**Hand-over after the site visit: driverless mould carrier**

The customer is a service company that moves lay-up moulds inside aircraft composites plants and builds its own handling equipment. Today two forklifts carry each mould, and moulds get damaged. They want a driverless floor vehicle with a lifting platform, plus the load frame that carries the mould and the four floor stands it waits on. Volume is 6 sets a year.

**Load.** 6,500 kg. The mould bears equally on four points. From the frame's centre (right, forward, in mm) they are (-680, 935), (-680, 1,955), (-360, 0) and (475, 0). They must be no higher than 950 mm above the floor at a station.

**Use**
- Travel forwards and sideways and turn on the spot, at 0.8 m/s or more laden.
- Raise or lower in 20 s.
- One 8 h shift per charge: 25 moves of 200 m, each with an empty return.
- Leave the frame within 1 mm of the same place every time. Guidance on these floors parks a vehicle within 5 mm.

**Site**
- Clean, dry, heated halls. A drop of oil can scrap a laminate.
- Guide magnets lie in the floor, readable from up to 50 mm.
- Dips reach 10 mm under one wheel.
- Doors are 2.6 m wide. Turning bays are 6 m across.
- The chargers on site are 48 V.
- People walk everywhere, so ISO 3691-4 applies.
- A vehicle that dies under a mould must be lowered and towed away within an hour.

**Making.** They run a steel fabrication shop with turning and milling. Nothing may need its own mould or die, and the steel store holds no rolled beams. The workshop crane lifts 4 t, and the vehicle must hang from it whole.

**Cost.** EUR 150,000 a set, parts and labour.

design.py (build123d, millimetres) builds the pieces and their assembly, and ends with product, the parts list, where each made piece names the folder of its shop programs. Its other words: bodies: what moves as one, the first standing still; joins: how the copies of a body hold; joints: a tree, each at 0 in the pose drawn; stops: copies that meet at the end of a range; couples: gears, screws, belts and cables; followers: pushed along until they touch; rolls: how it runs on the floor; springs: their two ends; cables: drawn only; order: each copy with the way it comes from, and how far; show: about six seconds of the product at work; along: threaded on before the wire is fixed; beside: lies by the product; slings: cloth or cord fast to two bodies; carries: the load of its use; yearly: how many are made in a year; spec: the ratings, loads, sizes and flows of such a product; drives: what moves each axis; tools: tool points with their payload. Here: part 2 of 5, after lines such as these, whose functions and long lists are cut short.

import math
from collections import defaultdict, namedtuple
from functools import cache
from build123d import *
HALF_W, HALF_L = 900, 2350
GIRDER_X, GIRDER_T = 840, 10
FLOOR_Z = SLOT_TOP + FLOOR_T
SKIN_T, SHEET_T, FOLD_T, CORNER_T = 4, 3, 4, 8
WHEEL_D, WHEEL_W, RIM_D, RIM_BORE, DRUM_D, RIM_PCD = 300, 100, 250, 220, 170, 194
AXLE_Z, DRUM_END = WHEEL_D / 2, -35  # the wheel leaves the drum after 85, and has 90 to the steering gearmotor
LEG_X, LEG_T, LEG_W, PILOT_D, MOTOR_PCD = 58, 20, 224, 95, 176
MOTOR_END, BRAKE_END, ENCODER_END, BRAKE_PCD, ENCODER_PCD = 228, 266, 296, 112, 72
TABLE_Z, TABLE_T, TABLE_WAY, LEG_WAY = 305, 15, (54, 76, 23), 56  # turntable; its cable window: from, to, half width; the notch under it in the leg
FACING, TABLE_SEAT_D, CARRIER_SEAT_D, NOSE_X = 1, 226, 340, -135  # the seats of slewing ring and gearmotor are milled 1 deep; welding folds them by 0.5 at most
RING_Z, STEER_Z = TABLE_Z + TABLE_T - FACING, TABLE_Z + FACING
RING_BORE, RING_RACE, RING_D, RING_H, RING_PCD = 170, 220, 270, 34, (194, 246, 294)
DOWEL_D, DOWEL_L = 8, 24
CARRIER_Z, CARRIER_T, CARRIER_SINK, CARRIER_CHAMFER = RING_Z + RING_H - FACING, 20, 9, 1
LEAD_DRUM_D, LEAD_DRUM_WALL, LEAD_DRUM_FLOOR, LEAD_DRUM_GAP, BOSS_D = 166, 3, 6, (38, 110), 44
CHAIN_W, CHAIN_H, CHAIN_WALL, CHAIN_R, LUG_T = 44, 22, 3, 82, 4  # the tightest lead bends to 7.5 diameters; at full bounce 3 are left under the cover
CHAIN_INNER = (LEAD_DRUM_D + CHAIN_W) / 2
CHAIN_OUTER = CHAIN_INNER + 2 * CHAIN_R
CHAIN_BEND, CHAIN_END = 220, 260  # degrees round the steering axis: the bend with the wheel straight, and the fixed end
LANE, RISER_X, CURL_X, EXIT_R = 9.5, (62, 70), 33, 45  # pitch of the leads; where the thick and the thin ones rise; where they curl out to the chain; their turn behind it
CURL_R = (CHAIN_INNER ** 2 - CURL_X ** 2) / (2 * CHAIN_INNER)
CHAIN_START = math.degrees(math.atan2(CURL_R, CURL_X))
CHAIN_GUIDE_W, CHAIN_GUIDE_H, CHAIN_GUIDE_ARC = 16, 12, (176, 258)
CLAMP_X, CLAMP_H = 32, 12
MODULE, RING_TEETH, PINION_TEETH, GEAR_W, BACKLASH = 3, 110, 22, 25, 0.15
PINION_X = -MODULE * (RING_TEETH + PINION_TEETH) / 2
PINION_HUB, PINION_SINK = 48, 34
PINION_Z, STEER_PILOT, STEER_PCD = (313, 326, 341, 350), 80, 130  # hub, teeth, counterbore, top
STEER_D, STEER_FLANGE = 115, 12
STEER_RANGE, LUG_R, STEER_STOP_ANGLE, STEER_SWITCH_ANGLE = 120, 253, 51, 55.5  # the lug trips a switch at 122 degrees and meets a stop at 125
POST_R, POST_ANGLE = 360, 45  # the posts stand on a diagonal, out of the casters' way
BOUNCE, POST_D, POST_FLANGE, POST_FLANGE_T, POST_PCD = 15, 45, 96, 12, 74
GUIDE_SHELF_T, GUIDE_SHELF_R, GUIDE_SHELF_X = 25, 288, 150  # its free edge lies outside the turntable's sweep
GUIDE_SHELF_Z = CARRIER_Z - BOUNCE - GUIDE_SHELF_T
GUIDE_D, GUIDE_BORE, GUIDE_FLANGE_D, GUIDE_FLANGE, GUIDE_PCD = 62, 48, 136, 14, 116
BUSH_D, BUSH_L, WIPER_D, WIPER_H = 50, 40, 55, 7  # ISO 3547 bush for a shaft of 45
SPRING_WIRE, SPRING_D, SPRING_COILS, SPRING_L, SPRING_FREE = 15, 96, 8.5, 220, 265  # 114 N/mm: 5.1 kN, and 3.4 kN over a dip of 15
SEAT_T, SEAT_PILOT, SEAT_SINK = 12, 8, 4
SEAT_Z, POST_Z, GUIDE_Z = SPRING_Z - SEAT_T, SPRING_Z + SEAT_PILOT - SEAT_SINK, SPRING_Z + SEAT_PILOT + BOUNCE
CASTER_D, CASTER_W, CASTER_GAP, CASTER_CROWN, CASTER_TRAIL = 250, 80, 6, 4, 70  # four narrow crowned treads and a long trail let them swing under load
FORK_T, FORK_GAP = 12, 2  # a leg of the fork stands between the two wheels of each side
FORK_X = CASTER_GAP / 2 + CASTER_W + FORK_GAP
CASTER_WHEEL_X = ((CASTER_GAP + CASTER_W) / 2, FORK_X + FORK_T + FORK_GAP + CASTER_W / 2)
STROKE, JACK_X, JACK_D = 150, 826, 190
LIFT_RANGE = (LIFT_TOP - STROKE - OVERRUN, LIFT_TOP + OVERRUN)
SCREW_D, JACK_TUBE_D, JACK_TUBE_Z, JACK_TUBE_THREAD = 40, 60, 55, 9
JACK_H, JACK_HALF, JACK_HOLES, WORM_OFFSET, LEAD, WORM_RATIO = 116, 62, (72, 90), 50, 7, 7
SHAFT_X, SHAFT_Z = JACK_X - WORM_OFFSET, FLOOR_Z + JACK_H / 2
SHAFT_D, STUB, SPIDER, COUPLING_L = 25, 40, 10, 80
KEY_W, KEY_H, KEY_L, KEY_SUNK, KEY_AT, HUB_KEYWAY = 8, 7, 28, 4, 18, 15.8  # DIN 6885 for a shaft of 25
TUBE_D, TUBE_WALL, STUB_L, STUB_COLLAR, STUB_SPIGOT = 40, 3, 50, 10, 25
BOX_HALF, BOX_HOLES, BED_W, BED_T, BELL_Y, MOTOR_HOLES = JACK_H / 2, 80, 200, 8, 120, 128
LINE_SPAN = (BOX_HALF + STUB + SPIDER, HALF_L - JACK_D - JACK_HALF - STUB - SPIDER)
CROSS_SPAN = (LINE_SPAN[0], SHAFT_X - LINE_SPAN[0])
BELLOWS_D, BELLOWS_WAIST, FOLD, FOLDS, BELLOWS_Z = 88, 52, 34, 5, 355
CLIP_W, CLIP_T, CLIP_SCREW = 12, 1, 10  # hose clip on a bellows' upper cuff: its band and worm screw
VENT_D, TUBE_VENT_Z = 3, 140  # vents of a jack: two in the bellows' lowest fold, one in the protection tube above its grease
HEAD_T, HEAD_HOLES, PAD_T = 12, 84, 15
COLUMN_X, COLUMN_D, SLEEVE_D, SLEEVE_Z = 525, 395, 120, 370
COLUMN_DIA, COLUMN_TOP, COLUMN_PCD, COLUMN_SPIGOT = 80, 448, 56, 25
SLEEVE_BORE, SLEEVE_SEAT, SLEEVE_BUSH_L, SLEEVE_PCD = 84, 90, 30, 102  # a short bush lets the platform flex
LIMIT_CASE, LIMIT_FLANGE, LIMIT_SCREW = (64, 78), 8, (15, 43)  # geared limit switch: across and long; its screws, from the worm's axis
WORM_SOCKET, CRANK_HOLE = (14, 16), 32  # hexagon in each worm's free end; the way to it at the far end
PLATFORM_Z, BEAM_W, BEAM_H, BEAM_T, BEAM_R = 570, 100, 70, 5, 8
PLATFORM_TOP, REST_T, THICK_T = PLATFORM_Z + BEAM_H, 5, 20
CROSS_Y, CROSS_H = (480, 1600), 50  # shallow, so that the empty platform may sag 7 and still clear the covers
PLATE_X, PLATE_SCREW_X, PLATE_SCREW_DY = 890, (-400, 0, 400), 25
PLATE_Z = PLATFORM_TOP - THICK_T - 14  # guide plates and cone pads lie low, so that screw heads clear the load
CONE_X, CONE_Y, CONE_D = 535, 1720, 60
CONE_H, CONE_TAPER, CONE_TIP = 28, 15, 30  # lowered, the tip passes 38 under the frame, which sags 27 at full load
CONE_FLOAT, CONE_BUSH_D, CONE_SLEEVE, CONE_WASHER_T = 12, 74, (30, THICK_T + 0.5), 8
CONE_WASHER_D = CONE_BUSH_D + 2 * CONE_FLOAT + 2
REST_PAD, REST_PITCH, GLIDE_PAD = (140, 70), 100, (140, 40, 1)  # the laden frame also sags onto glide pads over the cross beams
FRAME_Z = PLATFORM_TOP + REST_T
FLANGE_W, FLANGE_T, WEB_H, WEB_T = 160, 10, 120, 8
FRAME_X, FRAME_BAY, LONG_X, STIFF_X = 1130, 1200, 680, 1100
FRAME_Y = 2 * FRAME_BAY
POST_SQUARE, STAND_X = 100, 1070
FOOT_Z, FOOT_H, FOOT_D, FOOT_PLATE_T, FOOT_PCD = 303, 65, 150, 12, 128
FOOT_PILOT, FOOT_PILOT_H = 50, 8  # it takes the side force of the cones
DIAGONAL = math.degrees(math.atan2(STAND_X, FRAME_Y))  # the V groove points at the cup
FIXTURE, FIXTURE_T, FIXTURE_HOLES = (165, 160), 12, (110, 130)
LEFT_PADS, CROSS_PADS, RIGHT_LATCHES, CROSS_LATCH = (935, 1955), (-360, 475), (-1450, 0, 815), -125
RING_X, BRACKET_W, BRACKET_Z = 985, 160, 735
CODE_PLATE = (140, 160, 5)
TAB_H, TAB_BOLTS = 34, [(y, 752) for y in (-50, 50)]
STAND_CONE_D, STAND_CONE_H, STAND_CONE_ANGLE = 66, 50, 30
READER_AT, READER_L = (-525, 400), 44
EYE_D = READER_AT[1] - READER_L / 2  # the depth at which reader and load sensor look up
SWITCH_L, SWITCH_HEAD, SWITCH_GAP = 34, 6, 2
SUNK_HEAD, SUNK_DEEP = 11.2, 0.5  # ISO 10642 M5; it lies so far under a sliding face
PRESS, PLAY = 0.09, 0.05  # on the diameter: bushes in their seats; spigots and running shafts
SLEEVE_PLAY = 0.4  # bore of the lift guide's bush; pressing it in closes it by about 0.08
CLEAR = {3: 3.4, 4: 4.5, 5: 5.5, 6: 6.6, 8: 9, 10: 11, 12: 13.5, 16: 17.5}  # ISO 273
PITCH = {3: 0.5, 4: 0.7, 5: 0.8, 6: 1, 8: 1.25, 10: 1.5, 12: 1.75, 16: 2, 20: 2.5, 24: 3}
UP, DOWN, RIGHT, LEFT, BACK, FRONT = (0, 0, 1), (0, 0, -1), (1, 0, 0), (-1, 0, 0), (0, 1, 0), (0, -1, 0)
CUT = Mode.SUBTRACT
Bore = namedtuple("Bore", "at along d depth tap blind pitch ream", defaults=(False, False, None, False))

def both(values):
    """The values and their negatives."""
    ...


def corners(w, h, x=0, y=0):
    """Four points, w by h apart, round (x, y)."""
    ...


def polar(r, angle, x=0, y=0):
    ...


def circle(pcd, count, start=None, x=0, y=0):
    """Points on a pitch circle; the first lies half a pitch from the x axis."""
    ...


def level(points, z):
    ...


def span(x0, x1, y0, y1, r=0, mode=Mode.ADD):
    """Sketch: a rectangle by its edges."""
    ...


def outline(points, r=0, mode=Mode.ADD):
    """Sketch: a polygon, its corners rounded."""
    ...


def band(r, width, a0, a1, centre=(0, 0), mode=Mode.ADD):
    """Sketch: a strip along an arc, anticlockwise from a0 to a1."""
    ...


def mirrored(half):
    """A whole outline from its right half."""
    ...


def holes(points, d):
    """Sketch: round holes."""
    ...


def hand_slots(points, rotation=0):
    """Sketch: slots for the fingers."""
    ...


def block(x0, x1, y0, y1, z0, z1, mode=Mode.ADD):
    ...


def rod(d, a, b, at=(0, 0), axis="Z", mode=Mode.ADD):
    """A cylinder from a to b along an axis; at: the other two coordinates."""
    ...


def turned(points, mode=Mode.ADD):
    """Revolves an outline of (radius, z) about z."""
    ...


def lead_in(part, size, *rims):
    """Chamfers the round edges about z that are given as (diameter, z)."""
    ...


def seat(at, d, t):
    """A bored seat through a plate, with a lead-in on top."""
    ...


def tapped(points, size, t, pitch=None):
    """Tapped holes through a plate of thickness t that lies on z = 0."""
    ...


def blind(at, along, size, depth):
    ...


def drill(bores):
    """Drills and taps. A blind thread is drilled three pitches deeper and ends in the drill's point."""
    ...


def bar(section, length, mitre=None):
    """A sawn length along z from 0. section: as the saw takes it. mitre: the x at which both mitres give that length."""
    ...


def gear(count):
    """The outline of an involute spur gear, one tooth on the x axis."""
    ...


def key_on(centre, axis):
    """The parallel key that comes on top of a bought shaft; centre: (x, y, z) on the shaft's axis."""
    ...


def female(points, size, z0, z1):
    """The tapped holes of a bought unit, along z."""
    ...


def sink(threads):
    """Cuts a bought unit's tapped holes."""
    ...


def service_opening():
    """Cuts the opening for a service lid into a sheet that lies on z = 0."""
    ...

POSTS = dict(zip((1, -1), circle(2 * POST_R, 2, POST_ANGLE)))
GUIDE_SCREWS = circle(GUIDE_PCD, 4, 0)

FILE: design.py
@cache
def make_caster_fork():
    axle, end = (CASTER_TRAIL, CASTER_D / 2), CASTER_WHEEL_X[1] + CASTER_W / 2
    with BuildPart() as p:
        with BuildSketch(Plane.YZ):
            outline([(-75, 267), (90, 267), (CASTER_TRAIL + 36, 90), (CASTER_TRAIL - 36, 90), (-75, 240)], 12)
        extrude(amount=FORK_X + FORK_T, both=True)
        block(-FORK_X, FORK_X, -100, 140, 0, 254, CUT)
        rod(140, 267, 277)
        rod(120, 277, 300)
        rod(45, -end - 1, end + 1, axle, "X")
        rod(56, 0.5 - CASTER_GAP / 2, CASTER_GAP / 2 - 0.5, axle, "X")
        for s in (-1, 1):
            rod(56, s * (FORK_X - FORK_GAP + 0.5), s * (FORK_X + FORK_T + FORK_GAP - 0.5), axle, "X")
            rod(56, s * (end + 0.5), s * (end + 12), axle, "X")
    return p.part


@cache
def make_caster_wheel():
    r, half = CASTER_D / 2, CASTER_W / 2
    side = [(22.55, half), (40, half), (46, 12), (92, 12), (98, half), (r - CASTER_CROWN, half)]
    with BuildPart() as p:
        with BuildSketch(Plane.XZ):
            with BuildLine():
                Polyline(*side[::-1], *((x, -z) for x, z in side))
                ThreePointArc((r - CASTER_CROWN, -half), (r, 0), side[-1])
            make_face()
        revolve(axis=Axis.Z)
    return p.part


# ================================================================ suspension
# The bushes lie 188 apart, the lower one 130 over the floor: they bear 2.4 times the tyre's force, and drag 1.3 kN at its peak of 5.3 kN.
# If welding tilts a shelf by 3 mrad, the carrier gives, and the drag rises by 0.2 kN.
GUIDE_TOP = GUIDE_SHELF_Z + GUIDE_SHELF_T - 1
GUIDE_HOLES = [Bore((*at, GUIDE_SHELF_Z), DOWN, 12, GUIDE_FLANGE) for at in GUIDE_SCREWS]  # a guide floats 1 each way, and is tightened once its post is in
SPRING_PILOT = SPRING_D - 2 * SPRING_WIRE - 3


@cache
def make_post_guide():
    """It reaches down inside the spring, which bears on its flange."""
    with BuildPart() as p:
        rod(GUIDE_D, GUIDE_Z, GUIDE_TOP)
        rod(GUIDE_FLANGE_D, GUIDE_SHELF_Z - GUIDE_FLANGE, GUIDE_SHELF_Z)
        rod(GUIDE_BORE, GUIDE_Z, GUIDE_TOP, mode=CUT)
        rod(WIPER_D, GUIDE_Z, GUIDE_Z + WIPER_H, mode=CUT)
        rod(BUSH_D, GUIDE_Z, GUIDE_Z + WIPER_H + BUSH_L, mode=CUT)
        rod(BUSH_D, GUIDE_TOP - BUSH_L, GUIDE_TOP, mode=CUT)
        lead_in(p, 1, (GUIDE_D, GUIDE_TOP), (GUIDE_D, GUIDE_Z), (BUSH_D, GUIDE_TOP))
        lead_in(p, 0.5, (WIPER_D, GUIDE_Z), (BUSH_D, GUIDE_Z + WIPER_H))
        drill(GUIDE_HOLES)
    return p.part


@cache
def make_post_bush():
    with BuildPart() as p:
        rod(BUSH_D, 0, BUSH_L)
        rod(POST_D + PLAY, 0, BUSH_L, mode=CUT)
        lead_in(p, 0.5, *((d, z) for d in (BUSH_D, POST_D + PLAY) for z in (0, BUSH_L)))
    return p.part


@cache
def make_post_wiper():
    lip = (POST_D - PLAY) / 2
    with BuildPart() as p:
        turned([(lip, 0), (WIPER_D / 2, 0), (WIPER_D / 2, WIPER_H), (lip + 1, WIPER_H), (lip + 1, 3), (lip, 1)])
    return p.part


CARRIER_TOP = CARRIER_Z + CARRIER_T
POST_SCREWS = circle(POST_PCD, 6)
POST_BORES = [blind((0, 0, POST_Z), UP, 16, 58), *(Bore((*at, CARRIER_TOP + POST_FLANGE_T), DOWN, CLEAR[10], POST_FLANGE_T) for at in POST_SCREWS)]


@cache
def make_suspension_post():
    """It passes through the carrier at full size: the peak moment of 970 Nm gives 108 MPa, and the flange's six screws gape only at 2.2 kNm."""
    top = CARRIER_TOP + POST_FLANGE_T
    with BuildPart() as p:
        rod(POST_D - PLAY, POST_Z, CARRIER_TOP)
        rod(POST_FLANGE, CARRIER_TOP, top)
        lead_in(p, 1, (POST_D - PLAY, POST_Z), (POST_FLANGE, top))
        drill(POST_BORES)
    return p.part


@cache
def make_spring_seat():
    """Its fully threaded bolt draws the spring to length; its pilot meets the guide and stops the wheel's rise."""
    top = SEAT_T + SEAT_PILOT
    with BuildPart() as p:
        rod(SPRING_D, 0, SEAT_T)
        rod(SPRING_PILOT, SEAT_T, top)
        rod(POST_D + 0.2, top - SEAT_SINK, top, mode=CUT)
        rod(CLEAR[16], 0, top, mode=CUT)
        lead_in(p, 1, (SPRING_PILOT, top), (POST_D + 0.2, top), (SPRING_D, 0))
    return p.part


@cache
def make_suspension_spring():
    with BuildPart() as p:
        rod(SPRING_D, 0, SPRING_L)
        rod(SPRING_D - 2 * SPRING_WIRE, 0, SPRING_L, mode=CUT)
    return p.part


STEER_STOPS = [polar(LUG_R, a) for a in both([STEER_STOP_ANGLE])]
STEER_SWITCHES = [polar(LUG_R, a) for a in both([STEER_SWITCH_ANGLE])]
RING_SCREWS = [circle(pcd, 8) for pcd in RING_PCD]  # inner ring, outer ring, ring gear
CARRIER_SCREWS = RING_SCREWS[1] + RING_SCREWS[2]
POST_TAPS = [(at[0] + x, at[1] + y) for at in POSTS.values() for x, y in POST_SCREWS]
CHAIN_GUIDE_R = CHAIN_OUTER + (CHAIN_W + CHAIN_GUIDE_W) / 2 + 0.5
CHAIN_GUIDE_SCREWS = [polar(CHAIN_GUIDE_R, a) for a in (CHAIN_GUIDE_ARC[0] + 4, sum(CHAIN_GUIDE_ARC) / 2, CHAIN_GUIDE_ARC[1] - 4)]
CHAIN_SCREWS = [polar(CHAIN_OUTER + s * (CHAIN_W / 2 + 8), CHAIN_END + 2.5) for s in (-1, 1)]
CARRIER_BORES = [
    *tapped(STEER_STOPS + POST_TAPS, 10, CARRIER_T), *tapped(STEER_SWITCHES, 12, CARRIER_T, pitch=1), *tapped(CHAIN_GUIDE_SCREWS + CHAIN_SCREWS, 5, CARRIER_T),
]


@cache
def make_carrier():
    """The ring's seat is faced. The energy chain slides on top, so the ring's screws are sunk."""
    tip = POST_R + 52
    edge = [(tip, -62), (tip, 62), (70, 195), (-130, 270), (-215, 245), (-tip, 62), (-tip, -62), (-235, -235), (-60, -290), (10, -280), (140, -170)]  # along and across the posts' line
    with BuildPart() as p:
        with BuildSketch():
            with Locations(Rot(0, 0, POST_ANGLE)):
                outline(edge, 25)
            Circle(RING_BORE / 2, mode=CUT)
        extrude(amount=CARRIER_T)
        rod(CARRIER_SEAT_D, 0, FACING, mode=CUT)
        lead_in(p, CARRIER_CHAMFER, (RING_BORE, CARRIER_T))
        for at in POSTS.values():
            seat(at, POST_D, CARRIER_T)
        with Locations(*level(CARRIER_SCREWS, CARRIER_T)):
            CounterBoreHole(CLEAR[8] / 2, 7.5, CARRIER_SINK)
        drill(CARRIER_BORES)
    return p.part


# ================================================================ steering
RING_GEAR_TAPS = tapped(RING_SCREWS[2], 8, GEAR_W)


@cache
def make_ring_gear():
    with BuildPart() as p:
        extrude(gear(RING_TEETH), amount=GEAR_W)
        rod(RING_D + PLAY, 0, GEAR_W, mode=CUT)
        lead_in(p, 1, (RING_D + PLAY, 0), (RING_D + PLAY, GEAR_W))
        drill(RING_GEAR_TAPS)
    return p.part


@cache
def make_pinion():
    hub, low, floor, top = PINION_Z
    with BuildPart() as p:
        extrude(gear(PINION_TEETH).moved(Pos(0, 0, low)), amount=top - low)
        rod(PINION_HUB, hub, low)
        rod(SHAFT_D, hub, top, mode=CUT)
        rod(PINION_SINK, floor, top, mode=CUT)
        lead_in(p, 0.5, (SHAFT_D, hub))
        block(0, HUB_KEYWAY, -KEY_W / 2, KEY_W / 2, hub, top, CUT)
    return p.part


RACE = [(RING_RACE / 2, 11), (RING_RACE / 2 + 6, 17), (RING_RACE / 2, 23)]
DOWELS = circle(RING_PCD[0], 2, 90)  # they hold the gears' centre distance within 0.15, and take the steering torque
OUTER_RING_THREADS = female(RING_SCREWS[1], 8, RING_H, RING_H - 24)


@cache
def make_slewing_inner_ring():
    with BuildPart() as p:
        turned([(RING_BORE / 2, 0), (RING_RACE / 2, 0), *RACE, (RING_RACE / 2, RING_H - 4), (RING_BORE / 2, RING_H - 4)])
        with Locations(*((*at, RING_H - 4) for at in RING_SCREWS[0])):
            CounterBoreHole(CLEAR[8] / 2, 7.5, 9)
        for at in DOWELS:
            rod(DOWEL_D + 0.02, 0, DOWEL_L / 2 + 2, at, mode=CUT)
    return p.part


@cache
def make_dowel():
    with BuildPart() as p:
        rod(DOWEL_D, 0, DOWEL_L)
        lead_in(p, 0.8, (DOWEL_D, 0), (DOWEL_D, DOWEL_L))
    return p.part


@cache
def make_slewing_outer_ring():
    with BuildPart() as p:
        turned([(RING_D / 2, 4), *((r + 0.05, z) for r, z in [(RING_RACE / 2, 4), *RACE, (RING_RACE / 2, RING_H)]), (RING_D / 2, RING_H)])
        sink(OUTER_RING_THREADS)
    return p.part


STEER_SCREWS = circle(STEER_PCD, 4)
CLAMP_SCREWS = [(CLAMP_X + 9, y) for y in both([13])]
BOSS_AT, BOSS_TOP = (CURL_X, CURL_R), CARRIER_TOP + 12
BOSS_SCREW, LEAD_DRUM_SCREWS = polar(60, CHAIN_START - 6), [polar(60, a) for a in (170, 290)]
TABLE_TAPS = [*tapped(RING_SCREWS[0] + [(PINION_X + x, y) for x, y in STEER_SCREWS], 8, TABLE_T), *tapped([*CLAMP_SCREWS, BOSS_SCREW, *LEAD_DRUM_SCREWS], 5, TABLE_T)]
DOWEL_BORES = [Bore((*at, TABLE_T), DOWN, DOWEL_D, TABLE_T, ream=True) for at in DOWELS]


@cache
def make_turntable():
    """Both seats, the gearmotor's pilot and all holes are machined after leg, gussets and lug are welded on."""
    with BuildPart() as p:
        with BuildSketch():
            outline([(185, -128), (185, 128), (-70, 128), (-262, 64), (-272, 20), (-272, -20), (-262, -64), (-70, -128)], 15)
            span(*TABLE_WAY[:2], *both(TABLE_WAY[2:]), 5, CUT)
        extrude(amount=TABLE_T)
        rod(TABLE_SEAT_D, TABLE_T - FACING, TABLE_T, mode=CUT)
        block(2 * PINION_X, NOSE_X, -LEG_W, LEG_W, 0, FACING, CUT)
        seat((PINION_X, 0), STEER_PILOT, TABLE_T)
        drill(TABLE_TAPS + DOWEL_BORES)
    return p.part


# The leads as (diameter, lane, layer): three motor cores and the steering motor's lead; traction encoder, brake and steering encoder
DRIVE_LEADS = [(9, k * LANE, 0) for k in (0.5, -0.5, -1.5, 1.5)] + [(d, k * LANE, 1) for d, k in ((6, -1.5), (5, -0.5), (6, 0.5))]


@cache
def make_lead_clamp():
    """It lines the turntable's window and grips each lead, so no pull reaches the motors. Its flange lies on z = 0."""
    with BuildPart() as p:
        with BuildSketch():
            span(CLAMP_X, TABLE_WAY[1], *both(TABLE_WAY[2:]), 5)
            holes(CLAMP_SCREWS, CLEAR[5])
        extrude(amount=CLAMP_H)
        with BuildSketch():
            span(TABLE_WAY[0] + 0.2, TABLE_WAY[1] - 0.2, 0.2 - TABLE_WAY[2], TABLE_WAY[2] - 0.2, 5)
        extrude(amount=-TABLE_T)
        for d, lane, layer in DRIVE_LEADS:
            rod(d, -TABLE_T, CLAMP_H, (RISER_X[layer], lane), mode=CUT)
    return p.part


@cache
def make_lead_drum():
    """It turns with the wheel. The leads curl round its boss and out through the gap into the chain, which is screwed to the boss."""
    top = CARRIER_TOP + CHAIN_H - RING_Z
    with BuildPart() as p:
        rod(LEAD_DRUM_D, 0, top)
        rod(LEAD_DRUM_D - 2 * LEAD_DRUM_WALL, LEAD_DRUM_FLOOR, top, mode=CUT)
        with BuildSketch(Plane.XY.offset(CARRIER_TOP - RING_Z)):
            band(LEAD_DRUM_D / 2, 4 * LEAD_DRUM_WALL, *LEAD_DRUM_GAP)
        extrude(amount=CHAIN_H, mode=CUT)
        rod(BOSS_D, 0, BOSS_TOP - RING_Z, BOSS_AT)
        with BuildSketch():
            span(CLAMP_X - 1, TABLE_WAY[1] + 1, -1 - TABLE_WAY[2], TABLE_WAY[2] + 1, 6)
            with Locations(BOSS_SCREW, *LEAD_DRUM_SCREWS):
                Circle(CLEAR[5] / 2)
        extrude(amount=BOSS_TOP - RING_Z - CHAIN_H, mode=CUT)
        rod(CLEAR[5], 0, top, BOSS_SCREW, mode=CUT)
    return p.part


@cache
def make_energy_chain():
    """It lies on its side, with the wheel straight. Its ribs are left off"""
    bend = polar(CHAIN_INNER + CHAIN_R, CHAIN_BEND)
    with BuildPart() as p:
        for wall, mode in ((0, Mode.ADD), (CHAIN_WALL, CUT)):
            with BuildSketch(Plane.XY.offset(wall)):
                band(CHAIN_INNER, CHAIN_W - 2 * wall, CHAIN_BEND - 360, CHAIN_START)
                band(CHAIN_R, CHAIN_W - 2 * wall, CHAIN_BEND + 180, CHAIN_BEND + 360, bend)
                band(CHAIN_OUTER, CHAIN_W - 2 * wall, CHAIN_BEND, CHAIN_END)
            extrude(amount=CHAIN_H - 2 * wall, mode=mode)
        with BuildSketch():  # the fixed end's bracket, with its tie comb
            band(CHAIN_OUTER, CHAIN_W + 32, CHAIN_END - 1, CHAIN_END + 5)
            holes(CHAIN_SCREWS, CLEAR[5])
        extrude(amount=CHAIN_WALL)
    return p.part


@cache
def make_chain_bracket():
    """It comes on the chain's moving end."""
    with BuildPart() as p:
        with BuildSketch():
            band(LEAD_DRUM_D / 2 - 16, 32, CHAIN_START - 13, CHAIN_START)
            holes([BOSS_SCREW], CLEAR[5])
        extrude(amount=LUG_T)
    return p.part


CHAIN_GUIDE_HOLES = [Bore((*at, CHAIN_GUIDE_H), DOWN, CLEAR[5], CHAIN_GUIDE_H) for at in CHAIN_GUIDE_SCREWS]


@cache
def make_chain_guide():
    with BuildPart() as p:
        with BuildSketch():
            band(CHAIN_GUIDE_R, CHAIN_GUIDE_W, *CHAIN_GUIDE_ARC)
        extrude(amount=CHAIN_GUIDE_H)
        drill(CHAIN_GUIDE_HOLES)
    return p.part


STEER_LUG, STEER_LUG_H = {"type": "rect", "w": 16, "h": 20}, CARRIER_Z - TABLE_Z - TABLE_T - 3
SWITCH_Z = TABLE_Z + TABLE_T + STEER_LUG_H + SWITCH_GAP


@cache
def make_steering_lug():
    with BuildPart() as p:
        bar(STEER_LUG, STEER_LUG_H)
    return p.part


STEER_SHAFT_THREAD = female([(0, 0)], 10, PINION_Z[2] - 0.5, PINION_Z[2] - 23)
STEER_PLUGS = [(x, 62, 135) for x in (15, -15)]  # motor, encoder


@cache
def make_steering_gearmotor():
    """It is screwed on from below, and comes out downward with its pinion."""
    with BuildPart() as p:
        rod(STEER_PILOT - PLAY, STEER_Z, STEER_Z + 5)
        with BuildSketch(Plane.XY.offset(STEER_Z - STEER_FLANGE)):
            RectangleRounded(STEER_D, STEER_D, 8)
            holes(STEER_SCREWS, CLEAR[8])
        extrude(amount=STEER_FLANGE)
        rod(STEER_D - 5, 205, STEER_Z)  # planetary gear
        rod(104, 190, 205)
        with BuildSketch(Plane.XY.offset(82)):  # motor
            RectangleRounded(80, 80, 12)
        extrude(amount=108)
        rod(72, 58, 82)  # absolute encoder
        for x, y, z in STEER_PLUGS:
            block(x - 11, x + 11, 40, y + 10, z - 35, z - 15)
            rod(20, z - 15, z, (x, y))
        rod(35.05, 240, STEER_Z + 5, mode=CUT)
    return p.part


@cache
def make_steering_output():
    with BuildPart() as p:
        rod(35, 240, PINION_Z[0])
        rod(SHAFT_D - 0.02, PINION_Z[0], PINION_Z[2] - 0.5)
        block(8, SHAFT_D / 2 + KEY_H - KEY_SUNK, -KEY_W / 2, KEY_W / 2, PINION_Z[0] + 2, PINION_Z[2] - 2)
        sink(STEER_SHAFT_THREAD)
    return p.part


@cache
def make_proximity_switch():
    """Its face lies on z = 0; the lead leaves at the side of its head."""
    with BuildPart() as p:
        rod(12, 0, SWITCH_L)
        with BuildSketch(Plane.XY.offset(SWITCH_L)):
            RegularPolygon(8.5, 6, major_radius=False, rotation=30)
        extrude(amount=SWITCH_HEAD)
    return p.part


# ================================================================ traction; these pieces lie along z, which is the wheel's axis
MOTOR_SCREWS, RIM_SCREWS = circle(MOTOR_PCD, 6), circle(RIM_PCD, 8)
BRAKE_SCREWS, ENCODER_SCREWS = circle(BRAKE_PCD, 3, 0), circle(ENCODER_PCD, 2)
LEG_HOLES = [Bore((y, AXLE_Z + x, LEG_T), DOWN, CLEAR[12], LEG_T) for x, y in MOTOR_SCREWS]
MOTOR_FACE, MOTOR_FLANGE, WEB = LEG_X + LEG_T, 14, 20


@cache
def make_wheel_leg():
    with BuildPart() as p:
        with BuildSketch():
            span(-LEG_W / 2, LEG_W / 2, AXLE_Z, TABLE_Z)
            with Locations((0, AXLE_Z)):
                Circle(LEG_W / 2)
            span(-LEG_WAY / 2, LEG_WAY / 2, TABLE_Z - 54, TABLE_Z + 20, 10, CUT)
        extrude(amount=LEG_T)
        seat((0, AXLE_Z), PILOT_D, LEG_T)
        drill(LEG_HOLES)
    return p.part


GUSSET_T = 8


@cache
def make_leg_gusset():
    with BuildPart() as p:
        with BuildSketch():
            outline([(0, -12), (12, 0), (95, 0), (95, -12), (12, -105), (0, -105)])
        extrude(amount=GUSSET_T)
    return p.part


@cache
def make_wheel_centre():
    half = WHEEL_W / 2
    with BuildPart() as p:
        rod(RIM_D, -half, half)
        rod(RIM_BORE, -half, 0, mode=CUT)
        rod(RIM_BORE, WEB, half, mode=CUT)
        rod(DRUM_D + PLAY, 0, WEB, mode=CUT)
        lead_in(p, 1, (DRUM_D + PLAY, WEB))
        for at in RIM_SCREWS:
            rod(CLEAR[10], 0, WEB, at, mode=CUT)
    return p.part


@cache
def make_tyre():
    side = [(RIM_D / 2, WHEEL_W / 2), (WHEEL_D / 2 - 3, WHEEL_W / 2 - 4), (WHEEL_D / 2, WHEEL_W / 2 - 8)]
    with BuildPart() as p:
        turned(side + [(r, -z) for r, z in reversed(side)])
    return p.part


DRUM_THREADS = female(RIM_SCREWS, 10, WEB, WEB + 16)
SPINDLE_THREADS = female(MOTOR_SCREWS, 12, LEG_X, LEG_X - 20)


@cache
def make_hub_drum():
    with BuildPart() as p:
        rod(DRUM_D, DRUM_END, WEB)
        rod(RIM_BORE - 6, WEB, WEB + 16)
        rod(140.05, DRUM_END + 10, WEB + 16, mode=CUT)
        lead_in(p, 2, (DRUM_D, DRUM_END))
        sink(DRUM_THREADS)
    return p.part


@cache
def make_hub_spindle():
    with BuildPart() as p:
        rod(140, DRUM_END + 10, LEG_X - 20)
        rod(200, LEG_X - 20, LEG_X)
        rod(PILOT_D - PLAY, LEG_X, LEG_X + 6)
        rod(40.05, DRUM_END + 10, LEG_X + 6, mode=CUT)
        sink(SPINDLE_THREADS)
    return p.part


def motor_shaft(z0, z1, mode=Mode.ADD):
    """A shaft end of 24 with its key, or the keyed bore for it."""
    rod(24, z0, z1, mode=mode)
    block(0, 15, -KEY_W / 2, KEY_W / 2, z0, z1, mode)


@cache
def make_hub_sun():
    with BuildPart() as p:
        rod(40, DRUM_END + 10.5, LEG_X + 4)
        motor_shaft(20, LEG_X + 4, CUT)
    return p.part


MOTOR_THREADS = female(BRAKE_SCREWS, 6, MOTOR_END, MOTOR_END - 16)
BRAKE_THREADS = female(ENCODER_SCREWS, 4, BRAKE_END, BRAKE_END - 12)
TERMINAL_BOX = (150, 210, 118)  # from, to, and its height over the axis


@cache
def make_traction_motor():
    with BuildPart() as p:
        rod(PILOT_D - PLAY, MOTOR_FACE - 6, MOTOR_FACE)
        rod(200, MOTOR_FACE, MOTOR_FACE + MOTOR_FLANGE)
        rod(138, MOTOR_FACE, MOTOR_END)
        for z in range(108, MOTOR_END - 10, 12):  # cooling ribs
            rod(148, z, z + 5)
        block(-TERMINAL_BOX[2], -60, -28, 28, *TERMINAL_BOX[:2])
        rod(30.05, MOTOR_FACE - 6, MOTOR_END, mode=CUT)
        rod(90, 100, 210, mode=CUT)
        for at in MOTOR_SCREWS:
            rod(CLEAR[12], MOTOR_FACE, MOTOR_FACE + MOTOR_FLANGE, at, mode=CUT)
        sink(MOTOR_THREADS)
    return p.part


@cache
def make_traction_rotor():
    with BuildPart() as p:
        motor_shaft(22, LEG_X + 4)
        rod(30, LEG_X + 4, MOTOR_END)
        rod(89, 100.1, 209.9)
        rod(20, MOTOR_END, BRAKE_END - 2)
        rod(10, BRAKE_END - 2, ENCODER_END - 8)
    return p.part


@cache
def make_traction_brake():
    with BuildPart() as p:
        rod(130, MOTOR_END, BRAKE_END)
        rod(20.1, MOTOR_END, BRAKE_END, mode=CUT)
        lead_in(p, 2, (130, BRAKE_END))
        rod(10, -110, -60, (0, MOTOR_END + 15), "Y")  # hand release, for the bench
        for at in BRAKE_SCREWS:
            rod(CLEAR[6], MOTOR_END, BRAKE_END, at, mode=CUT)
        sink(BRAKE_THREADS)
    return p.part


@cache
def make_traction_encoder():
    with BuildPart() as p:
        with BuildSketch(Plane.XY.offset(BRAKE_END)):
            SlotOverall(ENCODER_PCD + 14, 24, rotation=90)
            holes(ENCODER_SCREWS, CLEAR[4])
        extrude(amount=3)
        rod(56, BRAKE_END, ENCODER_END)
        rod(10.1, BRAKE_END, ENCODER_END - 6, mode=CUT)
    return p.part


# ================================================================ lift
JACK_THREADS = female(corners(*JACK_HOLES), 12, 0, 24)
AXIS_H, NUT_Z = JACK_H / 2, (24, JACK_H - 12)
JACK_THREADS += [  # the flange holes on both sides
    {"male": False, "d": 6, "pitch": PITCH[6], "from": [WORM_OFFSET - LIMIT_SCREW[0], s * JACK_HALF, z], "to": [WORM_OFFSET - LIMIT_SCREW[0], s * (JACK_HALF - 10), z]}
    for s in (-1, 1) for z in (AXIS_H - LIMIT_SCREW[1], AXIS_H + LIMIT_SCREW[1])
]
HEAD_Z = PLATFORM_Z - PAD_T - HEAD_T - FLOOR_Z
NECK_Z = BELLOWS_Z - FLOOR_Z


@cache
def make_jack_housing():
    """The worm lies along y, on the +x side of the screw."""
    with BuildPart() as p:
        with BuildSketch():
            RectangleRounded(110, 2 * JACK_HALF, 10)
        extrude(amount=JACK_H)
        rod(62, -JACK_HALF, JACK_HALF, (WORM_OFFSET, AXIS_H), "Y")
        rod(80, JACK_H, NECK_Z)
        rod(JACK_TUBE_D, 0, JACK_TUBE_THREAD, mode=CUT)
        rod(52, 0, NECK_Z - 20, mode=CUT)
        rod(SCREW_D + 0.1, NECK_Z - 20, NECK_Z, mode=CUT)
        rod(56.1, *NUT_Z, mode=CUT)
        rod(76, AXIS_H - 16, AXIS_H + 16, mode=CUT)
        rod(SHAFT_D + 0.1, -JACK_HALF, JACK_HALF, (WORM_OFFSET, AXIS_H), "Y", CUT)
        rod(32, -28, 28, (WORM_OFFSET, AXIS_H), "Y", CUT)
        sink(JACK_THREADS)
    return p.part


@cache
def make_jack_worm():
    """The jacks are ordered with one shaft end only, two on the left and two on the right, so no free end turns in the open.
    The hexagon socket in the other end drives the limit switch on one jack, and takes the crank on another."""
    end = JACK_HALF + STUB
    with BuildPart() as p:
        rod(SHAFT_D, -JACK_HALF, end, axis="Y")
        rod(30, -27.9, 27.9, axis="Y")
        key_on((0, end - KEY_AT, 0), "Y")
        with BuildSketch(Plane.XZ.offset(JACK_HALF)):
            RegularPolygon(WORM_SOCKET[0] / 2, 6, major_radius=False)
        extrude(amount=-WORM_SOCKET[1], mode=CUT)
    return p.part


LIMIT_SCREWS = [(LIMIT_SCREW[0], y) for y in both(LIMIT_SCREW[1:])]
LIMIT_GLAND = (-LIMIT_CASE[0] / 2 - 12, 0, LIMIT_CASE[1] - 30)


@cache
def make_limit_switch_case():
    """It counts the worm's turns, so neither sag nor weld tolerance moves its trip points; each cam is set by a screw under the lid.
    Its flange lies on z = 0."""
    side, length = LIMIT_CASE
    with BuildPart() as p:
        with BuildSketch():
            span(-side / 2, side / 2, -LIMIT_SCREW[1] - 9, LIMIT_SCREW[1] + 9, 6)
            holes(LIMIT_SCREWS, CLEAR[6])
        extrude(amount=LIMIT_FLANGE)
        with BuildSketch():
            RectangleRounded(side, side, 8)
        extrude(amount=length)
        rod(18, LIMIT_GLAND[0], 0, LIMIT_GLAND[1:], "X")
        rod(12.05, 0, 40, mode=CUT)
        rod(20.05, 10, 20, mode=CUT)
    return p.part


@cache
def make_limit_switch_shaft():
    with BuildPart() as p:
        hexagon(WORM_SOCKET[0] - PLAY, 2 - WORM_SOCKET[1], -0.5)
        rod(12, -0.5, 39)
        rod(20, 10.1, 19.9)
    return p.part


@cache
def make_jack_nut():
    """The bronze worm wheel, which is the screw's nut."""
    with BuildPart() as p:
        rod(56, *NUT_Z)
        rod(69, AXIS_H - 15, AXIS_H + 15)
        rod(SCREW_D + 0.1, *NUT_Z, mode=CUT)
    return p.part

@cache
def make_jack_screw():
    """Its run-out collar meets the nut at the top, and the collar under its head the housing at the bottom."""
    with BuildPart() as p:
        rod(BELLOWS_WAIST + 2 * CLIP_T, HEAD_Z - CLIP_W, HEAD_Z)  # the clip's band
        rod(CLIP_SCREW, -CLIP_SCREW, CLIP_SCREW, (-(BELLOWS_WAIST + CLIP_SCREW + CLIP_T) / 2, HEAD_Z - CLIP_W / 2), "Y")  # its worm screw
        rod(BELLOWS_WAIST, HEAD_Z - CLIP_W, HEAD_Z, mode=CUT)
        rod(SCREW_D, 1, HEAD_Z)
        rod(SCREW_D + 10, 1, NUT_Z[0] - LIFT_RANGE[1])
        rod(SCREW_D + 5, NECK_Z - LIFT_RANGE[0], HEAD_Z)
        with BuildSketch(Plane.XY.offset(HEAD_Z)):
            RectangleRounded(110, 110, 12)
            holes(corners(HEAD_HOLES, HEAD_HOLES), 12)
        extrude(amount=HEAD_T)
    return p.part


@cache
def make_jack_tube():
    """It screws into the housing from below and shuts the greased screw in."""
    low = JACK_TUBE_Z - FLOOR_Z
    with BuildPart() as p:
        rod(JACK_TUBE_D, low, JACK_TUBE_THREAD)
        rod(JACK_TUBE_D - 6, low + 3, JACK_TUBE_THREAD, mode=CUT)
        lead_in(p, 1, (JACK_TUBE_D, low), (JACK_TUBE_D, JACK_TUBE_THREAD))
        rod(VENT_D, 0, JACK_TUBE_D, (0, TUBE_VENT_Z - FLOOR_Z), "X", CUT)
    return p.part


@cache
def make_bellows_clip():
    with BuildPart() as p:
        rod(102, NECK_Z - 11, NECK_Z + 1)
        rod(12, -12, 12, (-56, NECK_Z - 5), "Y")  # worm screw
        rod(100, NECK_Z - 12, NECK_Z + 2, mode=CUT)
    return p.part


@cache
def make_bellows():
    wall, top, cuff = 3, NECK_Z + FOLDS * FOLD, (SCREW_D + 5) / 2
    folds = [((BELLOWS_WAIST, BELLOWS_D)[k % 2] / 2, NECK_Z + k * FOLD / 2) for k in range(1, 2 * FOLDS + 1)]
    with BuildPart() as p:
        turned([(40, NECK_Z - 14), (50, NECK_Z - 14), (50, NECK_Z + 2), (BELLOWS_WAIST / 2 + 6, NECK_Z + 6), *folds, (BELLOWS_WAIST / 2, HEAD_Z), (cuff, HEAD_Z), (cuff, top + 4),
                *((r - wall, z) for r, z in reversed(folds)), (BELLOWS_WAIST / 2, NECK_Z), (40, NECK_Z)])
        rod(VENT_D, -BELLOWS_D, BELLOWS_D, (0, NECK_Z + FOLD / 2), "X", CUT)
    return p.part


BOX_THREADS = [t for s in (-1, 1) for t in female(corners(BOX_HOLES, BOX_HOLES), 10, s * BOX_HALF, s * (BOX_HALF - 22))]
BELL_THREADS = [{"male": False, "d": 10, "pitch": PITCH[10], "from": [BELL_Y, y, z], "to": [BELL_Y - 16, y, z]} for y, z in corners(MOTOR_HOLES, MOTOR_HOLES)]


def bevel_case(input_end):
    """A cube gearbox: the through shaft along y, the input along +x."""
    block(-BOX_HALF, BOX_HALF, -BOX_HALF, BOX_HALF, -BOX_HALF, BOX_HALF)
    rod(90, -BOX_HALF - 2, BOX_HALF + 2, axis="Y")
    rod(90, 0, input_end, axis="X")
    rod(SHAFT_D + 0.1, -BOX_HALF - 2, BOX_HALF + 2, axis="Y", mode=CUT)
    rod(40.1, -30, 30, axis="Y", mode=CUT)
    rod(40.1, 0, input_end - 4, axis="X", mode=CUT)
    sink(BOX_THREADS)


BRIDGE_SCREWS = [(x + s * BOX_HOLES / 2, s * BOX_HOLES / 2) for x in (-SHAFT_X, 0, SHAFT_X) for s in (-1, 1)]


@cache
def make_cable_bridge():
    """It lies on the three gearboxes and keeps the cables, which are tied to its slots, off the turning shafts."""
    with BuildPart() as p:
        with BuildSketch():
            RectangleRounded(2 * GIRDER_X - 20, 180, 10)
            holes(BRIDGE_SCREWS, 12)
            with GridLocations(60, 150, 27, 2):
                SlotOverall(12, 4, rotation=90, mode=CUT)
        extrude(amount=SHEET_T)
    return p.part


@cache
def make_bevel_box():
    with BuildPart() as p:
        bevel_case(BOX_HALF + 2)
        rod(SHAFT_D + 0.1, 0, BOX_HALF + 2, axis="X", mode=CUT)
    return p.part


@cache
def make_bevel_output():
    end = BOX_HALF + STUB
    with BuildPart() as p:
        rod(SHAFT_D, -end, end, axis="Y")
        rod(40, -29.9, 29.9, axis="Y")
        for y in both([end - KEY_AT]):
            key_on((0, y, 0), "Y")
    return p.part


@cache
def make_bevel_input():
    with BuildPart() as p:
        rod(40, 20.5, BOX_HALF - 2.1, axis="X")
        rod(SHAFT_D, 30, BOX_HALF + STUB, axis="X")
        key_on((BOX_HALF + STUB - KEY_AT, 0, 0), "X")
    return p.part


@cache
def make_splitter_box():
    with BuildPart() as p:
        bevel_case(BELL_Y - 16)
        with BuildSketch(Plane.YZ.offset(BELL_Y - 16)):
            RectangleRounded(160, 160, 14)
        extrude(amount=16)
        rod(40.1, 30, BELL_Y, axis="X", mode=CUT)
        rod(PILOT_D, BELL_Y - 6, BELL_Y, axis="X", mode=CUT)
        sink(BELL_THREADS)
    return p.part


make_splitter_output = make_bevel_output


@cache
def make_splitter_input():
    with BuildPart() as p:
        rod(40, 20.5, BELL_Y - 10)
        motor_shaft(BELL_Y - 52, BELL_Y - 10, CUT)
    return p.part


LIFT_MOTOR_Y = (390, 446, 474)  # ends of motor, brake and encoder: it draws back 54, and its shaft is out after 50
LIFT_PLUGS, LIFT_LEVER = [(30, 96, 300), (20, 96, 420), (20, 96, 460)], LIFT_MOTOR_Y[0] + 10  # plugs of motor, brake and encoder: across, reach, place


@cache
def make_lift_motor():
    motor, brake, encoder = LIFT_MOTOR_Y
    with BuildPart() as p:
        rod(PILOT_D - PLAY, BELL_Y - 5, BELL_Y)
        with BuildSketch(Plane.XY.offset(BELL_Y)):
            RectangleRounded(160, 160, 14)
            holes(corners(MOTOR_HOLES, MOTOR_HOLES), CLEAR[10])
        extrude(amount=MOTOR_FLANGE)
        rod(138, BELL_Y, motor)
        for z in range(160, motor - 10, 16):  # cooling ribs
            rod(150, z, z + 6)
        rod(130, motor, brake)
        rod(10, 60, 110, (0, LIFT_LEVER), "X")  # the brake's hand release
        rod(80, brake, encoder)
        for d, y, z in LIFT_PLUGS:
            rod(d, 35, y, (0, z), "Y")
        rod(30.05, BELL_Y - 5, brake - 8, mode=CUT)
        rod(90, 150, motor - 20, mode=CUT)
    return p.part


@cache
def make_lift_rotor():
    with BuildPart() as p:
        motor_shaft(BELL_Y - 50, BELL_Y - 10)
        rod(30, BELL_Y - 10, LIFT_MOTOR_Y[1] - 10)
        rod(89, 150.1, LIFT_MOTOR_Y[0] - 20.1)
    return p.part


@cache
def make_coupling():
    half = COUPLING_L / 2
    with BuildPart() as p:
        rod(48, -half, half, axis="Y")
        for s in (-1, 1):
            rod(55, s * 2, s * (half - 2), axis="Y")
            rod(SHAFT_D, s * SPIDER / 2, s * half, axis="Y", mode=CUT)
            block(-KEY_W / 2, KEY_W / 2, s * SPIDER / 2, s * half, 0, HUB_KEYWAY, CUT)
    return p.part


SHAFT_TUBE = {"type": "tube", "d": TUBE_D, "wall": TUBE_WALL}
LINE_TUBE_L, CROSS_TUBE_L = (b - a - 2 * (STUB_L + STUB_COLLAR) for a, b in (LINE_SPAN, CROSS_SPAN))


@cache
def make_line_tube():
    with BuildPart() as p:
        bar(SHAFT_TUBE, LINE_TUBE_L)
    return p.part


@cache
def make_cross_tube():
    with BuildPart() as p:
        bar(SHAFT_TUBE, CROSS_TUBE_L)
    return p.part


@cache
def make_shaft_stub():
    """Its tip lies on z = 0, its keyway faces +y."""
    shoulder, spigot = STUB_L + STUB_COLLAR, TUBE_D - 2 * TUBE_WALL - 0.3
    with BuildPart() as p:
        rod(SHAFT_D - 0.02, 0, STUB_L)
        rod(TUBE_D, STUB_L, shoulder)
        rod(spigot, shoulder, shoulder + STUB_SPIGOT)
        lead_in(p, 1, (SHAFT_D - 0.02, 0), (spigot, shoulder + STUB_SPIGOT))
        with BuildSketch(Plane.XZ.offset(KEY_SUNK - SHAFT_D / 2)):
            with Locations((0, KEY_AT)):
                SlotOverall(KEY_L, KEY_W, rotation=90)
        extrude(amount=-KEY_H, mode=CUT)
    return p.part


@cache
def make_key():
    with BuildPart() as p:
        with BuildSketch():
            SlotOverall(KEY_L, KEY_W, rotation=90)
        extrude(amount=KEY_H)
    return p.part


COLUMN_TAPS = [blind((*at, 0), UP, 10, 24) for at in circle(COLUMN_PCD, 6)]


@cache
def make_guide_column():
    top = COLUMN_TOP - FLOOR_Z
    with BuildPart() as p:
        rod(COLUMN_SPIGOT - PLAY, -12, 0)
        rod(COLUMN_DIA - PLAY, 0, top)
        lead_in(p, 1, (COLUMN_SPIGOT - PLAY, -12))
        lead_in(p, 4, (COLUMN_DIA - PLAY, top))
        drill(COLUMN_TAPS)
    return p.part


SLEEVE_L = PLATE_Z - SLEEVE_Z
SLEEVE_TAPS = [blind((*at, SLEEVE_L), DOWN, 10, 24) for at in circle(SLEEVE_PCD, 6)]


@cache
def make_guide_sleeve():
    with BuildPart() as p:
        rod(SLEEVE_D, 0, SLEEVE_L)
        rod(SLEEVE_BORE, 0, SLEEVE_L, mode=CUT)
        rod(SLEEVE_SEAT, 0, SLEEVE_BUSH_L, mode=CUT)
        lead_in(p, 1, (SLEEVE_SEAT, 0))
        drill(SLEEVE_TAPS)
    return p.part


@cache
def make_sleeve_bush():
    with BuildPart() as p:
        rod(SLEEVE_SEAT + PRESS, 0, SLEEVE_BUSH_L)
        rod(COLUMN_DIA + SLEEVE_PLAY, 0, SLEEVE_BUSH_L, mode=CUT)
        lead_in(p, 1, (SLEEVE_SEAT + PRESS, SLEEVE_BUSH_L), (COLUMN_DIA + SLEEVE_PLAY, 0))
    return p.part


# ================================================================ platform
BEAM = {"type": "box", "w": BEAM_W, "h": BEAM_H, "wall": BEAM_T, "r": BEAM_R}
CROSS_BEAM_L = 2 * (HALF_W - BEAM_W)


@cache
def make_platform_side():
    with BuildPart() as p:
        bar(BEAM, 2 * HALF_L, mitre=BEAM_W / 2)
    return p.part


@cache
def make_platform_end():
    with BuildPart() as p:
        bar(BEAM, 2 * HALF_W, mitre=BEAM_W / 2)
    return p.part


REST_SCREWS = [(x, 0) for x in both([REST_PITCH / 2])]
JACK_BEAM_TAPS = [Bore((0, BEAM_H / 2, CROSS_BEAM_L / 2 + at + x), FRONT, 5, BEAM_T, tap=True) for at in both([LONG_X]) for x, _ in REST_SCREWS]


@cache
def make_jack_beam():
    """It carries the rest pads in line with the jacks, so the load doesn't bend the platform's sides."""
    with BuildPart() as p:
        bar(BEAM, CROSS_BEAM_L)
        drill(JACK_BEAM_TAPS)
    return p.part


CROSS_BEAM = BEAM | {"h": CROSS_H}
CROSS_BEAM_TAPS = [Bore((y, CROSS_H / 2, CROSS_BEAM_L / 2 + x), FRONT, 5, BEAM_T, tap=True) for x in PLATE_SCREW_X for y in both([PLATE_SCREW_DY])]
PLATE_SCREWS = [(x, y) for x in PLATE_SCREW_X for y in both([CROSS_Y[0] - PLATE_SCREW_DY])]
HATCH_SCREWS = [(x, y) for x in PLATE_SCREW_X for y in (CROSS_Y[0] + PLATE_SCREW_DY, CROSS_Y[1] - PLATE_SCREW_DY, CROSS_Y[1] + PLATE_SCREW_DY)]


@cache
def make_platform_cross_beam():
    with BuildPart() as p:
        bar(CROSS_BEAM, CROSS_BEAM_L)
        drill(CROSS_BEAM_TAPS)
    return p.part


def deck_sheet(y0, y1, screws):
    with BuildSketch() as sheet:
        span(-PLATE_X, PLATE_X, y0, y1, 5)
        holes(screws, CLEAR[6])
        hand_slots(corners(2 * LONG_X, (y1 - y0) / 2, 0, (y0 + y1) / 2), 90)
    extrude(sheet.sketch, amount=SHEET_T)


@cache
def make_platform_plate():
    """It comes off for the lift motor."""
    with BuildPart() as p:
        deck_sheet(1 - CROSS_Y[0], CROSS_Y[0] - 1, PLATE_SCREWS)
        service_opening()
    return p.part


@cache
def make_platform_hatch():
    """It comes off for a battery. A drive's wheel and motors come off from below."""
    with BuildPart() as p:
        deck_sheet(CROSS_Y[0] + 1, CROSS_Y[1] + 40, HATCH_SCREWS)
    return p.part


JACK_PAD_TAPS = tapped(corners(HEAD_HOLES, HEAD_HOLES), 10, PAD_T)


@cache
def make_jack_pad():
    """It is tapped after welding, from the jig that also drills the end floors. The origin lies on the screw's axis."""
    with BuildPart() as p:
        with BuildSketch():
            span(-62, 62, -130, 62, 8)
        extrude(amount=PAD_T)
        drill(JACK_PAD_TAPS)
    return p.part


@cache
def make_rest_pad():
    with BuildPart() as p:
        with BuildSketch():
            RectangleRounded(*REST_PAD, 8)
        extrude(amount=REST_T)
        with Locations(*level(REST_SCREWS, REST_T)):
            CounterSinkHole(CLEAR[5] / 2, SUNK_HEAD / 2 + SUNK_DEEP, counter_sink_angle=90)
    return p.part


@cache
def make_glide_pad():
    with BuildPart() as p:
        with BuildSketch():
            Rectangle(*GLIDE_PAD[:2])
        extrude(amount=GLIDE_PAD[2])
    return p.part


PAD_SPAN = (JACK_D + BEAM_W / 2, HALF_L - CROSS_Y[1] - BEAM_W / 2)  # from the jack beam to the outer cross beam
SLEEVE_SCREWS = circle(SLEEVE_PCD, 6)
GUIDE_PLATE_HOLES = [Bore((*at, THICK_T), DOWN, 12, THICK_T) for at in SLEEVE_SCREWS]  # a sleeve floats 1 each way, and is tightened on its column


@cache
def make_guide_plate():
    """The origin lies on the guide's axis."""
    with BuildPart() as p:
        with BuildSketch():
            span(-90, 90, *(d - COLUMN_D for d in PAD_SPAN))
            Circle(20, mode=CUT)  # vents the sleeve
        extrude(amount=THICK_T)
        drill(GUIDE_PLATE_HOLES)
    return p.part


@cache
def make_cone_pad():
    """The origin lies on the cone's axis; the reader or the load sensor looks up through the window."""
    depth = HALF_L - CONE_Y
    with BuildPart() as p:
        with BuildSketch():
            span(-80, 80, *(d - depth for d in PAD_SPAN))
            with Locations((READER_AT[0] + CONE_X, EYE_D - depth)):
                RectangleRounded(80, 120, 10, mode=CUT)
            Circle(CONE_BUSH_D / 2, mode=CUT)
        extrude(amount=THICK_T)
    return p.part


@cache
def make_cone_bush():
    """It centres the cone, pushes back with about 1 kN at 7, and cushions the frame in an emergency stop."""
    with BuildPart() as p:
        rod(CONE_BUSH_D + 1, 0.5, THICK_T - 0.5)  # drawn free, 1 larger than its seat
        rod(CONE_SLEEVE[0], 0, THICK_T, mode=CUT)
    return p.part


@cache
def make_cone_sleeve():
    """The nut draws both washers against it, so they slide on the pad, greased, with 0.5 of play."""
    with BuildPart() as p:
        rod(CONE_SLEEVE[0], THICK_T - CONE_SLEEVE[1], THICK_T)
        rod(20.2, THICK_T - CONE_SLEEVE[1], THICK_T, mode=CUT)
    return p.part


@cache
def make_cone_washer():
    with BuildPart() as p:
        with BuildSketch():
            Circle(CONE_WASHER_D / 2)
            holes([(0, 0)], 20.6)
        extrude(amount=CONE_WASHER_T)
    return p.part


CONE_Z, CONE_GRIP = PLATE_Z + THICK_T + CONE_WASHER_T, CONE_SLEEVE[1] + 2 * CONE_WASHER_T
CONE_THREAD = (-62, -28)


@cache
def make_locating_cone():
    top = PLATFORM_TOP + CONE_H - CONE_Z
    with BuildPart() as p:
        turned([(0, 0), (CONE_D / 2, 0), (CONE_D / 2, top - CONE_TAPER), (CONE_TIP / 2, top), (0, top)])
        rod(20, CONE_THREAD[0], 0)
        lead_in(p, 1.5, (20, CONE_THREAD[0]))
    return p.part


# ================================================================ load frame
FLANGE = {"type": "rect", "w": FLANGE_W, "h": FLANGE_T}
WEB_FLAT = {"type": "rect", "w": WEB_T, "h": WEB_H}
END_L, LONG_L, CROSS_L = 2 * FRAME_X, 2 * FRAME_Y - FLANGE_W, 2 * LONG_X - FLANGE_W
END_WEB_L = 2 * STIFF_X + WEB_T
WEB_MORE = FLANGE_W - WEB_T  # a web runs on to the web of the beam that it meets


def fixture_taps(length, places, turned_round=False):
    """The tapped holes for pads and latches in a top flange; places are counted from its middle."""
    pattern = FIXTURE_HOLES[::-1] if turned_round else FIXTURE_HOLES
    return [Bore((x, FLANGE_T / 2, z), FRONT, 10, FLANGE_T, tap=True) for at in places for x, z in corners(*pattern, 0, length / 2 + at)]


PAD_FLANGE_TAPS, LATCH_FLANGE_TAPS = fixture_taps(LONG_L, LEFT_PADS), fixture_taps(LONG_L, RIGHT_LATCHES)
CROSS_PAD_TAPS, CROSS_LATCH_TAPS = fixture_taps(CROSS_L, CROSS_PADS, True), fixture_taps(CROSS_L, [CROSS_LATCH], True)


def flat(section, length, bores=()):
    with BuildPart() as p:
        bar(section, length)
        if bores:
            drill(bores)
    return p.part


@cache
def make_end_flange():
    return flat(FLANGE, END_L)


@cache
def make_end_web():
    return flat(WEB_FLAT, END_WEB_L)


@cache
def make_long_flange():
    return flat(FLANGE, LONG_L)


@cache
def make_long_pad_flange():
    return flat(FLANGE, LONG_L, PAD_FLANGE_TAPS)


@cache
def make_long_latch_flange():
    return flat(FLANGE, LONG_L, LATCH_FLANGE_TAPS)


LONG_WEB_TAPS = [Bore((WEB_T / 2, z - FRAME_Z - FLANGE_T - WEB_H / 2, (LONG_L + WEB_MORE) / 2 - CONE_Y + y), LEFT, 10, WEB_T, tap=True) for y, z in TAB_BOLTS]


@cache
def make_long_web():
    return flat(WEB_FLAT, LONG_L + WEB_MORE, LONG_WEB_TAPS)


@cache
def make_cross_flange():
    return flat(FLANGE, CROSS_L)


@cache
def make_cross_pad_flange():
    return flat(FLANGE, CROSS_L, CROSS_PAD_TAPS)


@cache
def make_cross_latch_flange():
    return flat(FLANGE, CROSS_L, CROSS_LATCH_TAPS)


@cache
def make_cross_web():
    return flat(WEB_FLAT, CROSS_L + WEB_MORE)


@cache
def make_stiffener():
    """Its inner corners are cropped to clear the web's seams."""
    deep, crop = WEB_MORE / 2, 10
    with BuildPart() as p:
        with BuildSketch():
            outline([(crop, 0), (deep, 0), (deep, WEB_H), (crop, WEB_H), (0, WEB_H - crop), (0, crop)])
        extrude(amount=WEB_T)
    return p.part


FRAME_LEG = {"type": "box", "w": POST_SQUARE, "h": POST_SQUARE, "wall": 5, "r": 10}
FOOT_TOP = FOOT_Z + FOOT_H
FRAME_LEG_L = FRAME_Z - FOOT_TOP - FOOT_PLATE_T
FOOT_SCREWS = circle(FOOT_PCD, 2, 0)


@cache
def make_frame_leg():
    return flat(FRAME_LEG, FRAME_LEG_L)


@cache
def make_foot_plate():
    with BuildPart() as p:
        with BuildSketch():
            RectangleRounded(FOOT_D + 4, FOOT_D - 10, 10)
            holes(FOOT_SCREWS, CLEAR[8] + 1)
            holes([(0, 0)], FOOT_PILOT + 0.6)
        extrude(amount=FOOT_PLATE_T)
    return p.part


FOOT_TAPS = [blind((*at, FOOT_H), DOWN, 8, 18) for at in FOOT_SCREWS]
SOCKET_R, SOCKET_SLOPE = STAND_CONE_D / 2 + 0.4, math.tan(math.radians(STAND_CONE_ANGLE))
RELIEF_W, RELIEF_H = 20, STAND_CONE_H + 3
SOCKET = [(SOCKET_R, 0), (RELIEF_W / 2, (SOCKET_R - RELIEF_W / 2) / SOCKET_SLOPE), (RELIEF_W / 2, RELIEF_H)]


def foot(part):
    rod(FOOT_D, 0, FOOT_H)
    rod(FOOT_PILOT, FOOT_H, FOOT_H + FOOT_PILOT_H)
    lead_in(part, 1, (FOOT_D, 0), (FOOT_D, FOOT_H), (FOOT_PILOT, FOOT_H + FOOT_PILOT_H))
    drill(FOOT_TAPS)


@cache
def make_flat_foot():
    with BuildPart() as p:
        foot(p)
    return p.part


@cache
def make_vee_foot():
    with BuildPart() as p:
        foot(p)
        with BuildSketch(Plane.XZ.rotated((0, 0, DIAGONAL))):
            outline(mirrored(SOCKET))
        extrude(amount=FOOT_D, both=True, mode=CUT)
    return p.part


@cache
def make_cup_foot():
    """It locates the frame both ways."""
    with BuildPart() as p:
        foot(p)
        turned([(0, 0), *SOCKET[:2], (RELIEF_W / 2, FOOT_H + FOOT_PILOT_H), (0, FOOT_H + FOOT_PILOT_H)], CUT)
    return p.part


BRACKET_T, BRACKET_X = 15, CONE_X - (LONG_X - FLANGE_W / 2)


def locator_plate():
    """Sketch: the origin lies on the cone's axis; the beam's flange is on the -x side."""
    span(BRACKET_X, 55, -BRACKET_W / 2 - 10, BRACKET_W / 2 + 10)


@cache
def make_hole_locator():
    with BuildPart() as p:
        with BuildSketch():
            locator_plate()
            Circle(CONE_D / 2 + 0.4, mode=CUT)
        extrude(amount=BRACKET_T)
    return p.part


@cache
def make_slot_locator():
    """The slot points at the other cone."""
    with BuildPart() as p:
        with BuildSketch():
            locator_plate()
            SlotOverall(CONE_D + 20, CONE_D + 0.8, rotation=math.degrees(math.atan2(CONE_Y, CONE_X)), mode=CUT)
        extrude(amount=BRACKET_T)
    return p.part


@cache
def make_code_plate():
    """One hangs over the reader and one over the load sensor, whichever way the frame stands; the frame's barcode is stuck under both."""
    with BuildPart() as p:
        with BuildSketch():
            Rectangle(*CODE_PLATE[:2])
        extrude(amount=CODE_PLATE[2])
    return p.part


WEB_X = CONE_X - LONG_X + WEB_T / 2


@cache
def make_locator_gusset():
    top = BRACKET_Z - FRAME_Z
    with BuildPart() as p:
        with BuildSketch():
            outline([(WEB_X, FLANGE_T + 10), (WEB_X + 10, FLANGE_T), (BRACKET_X - 8, FLANGE_T), (BRACKET_X - 8, BRACKET_T), (BRACKET_X + 60, BRACKET_T), (BRACKET_X + 12, top), (WEB_X, top)])
        extrude(amount=WEB_T)
    return p.part
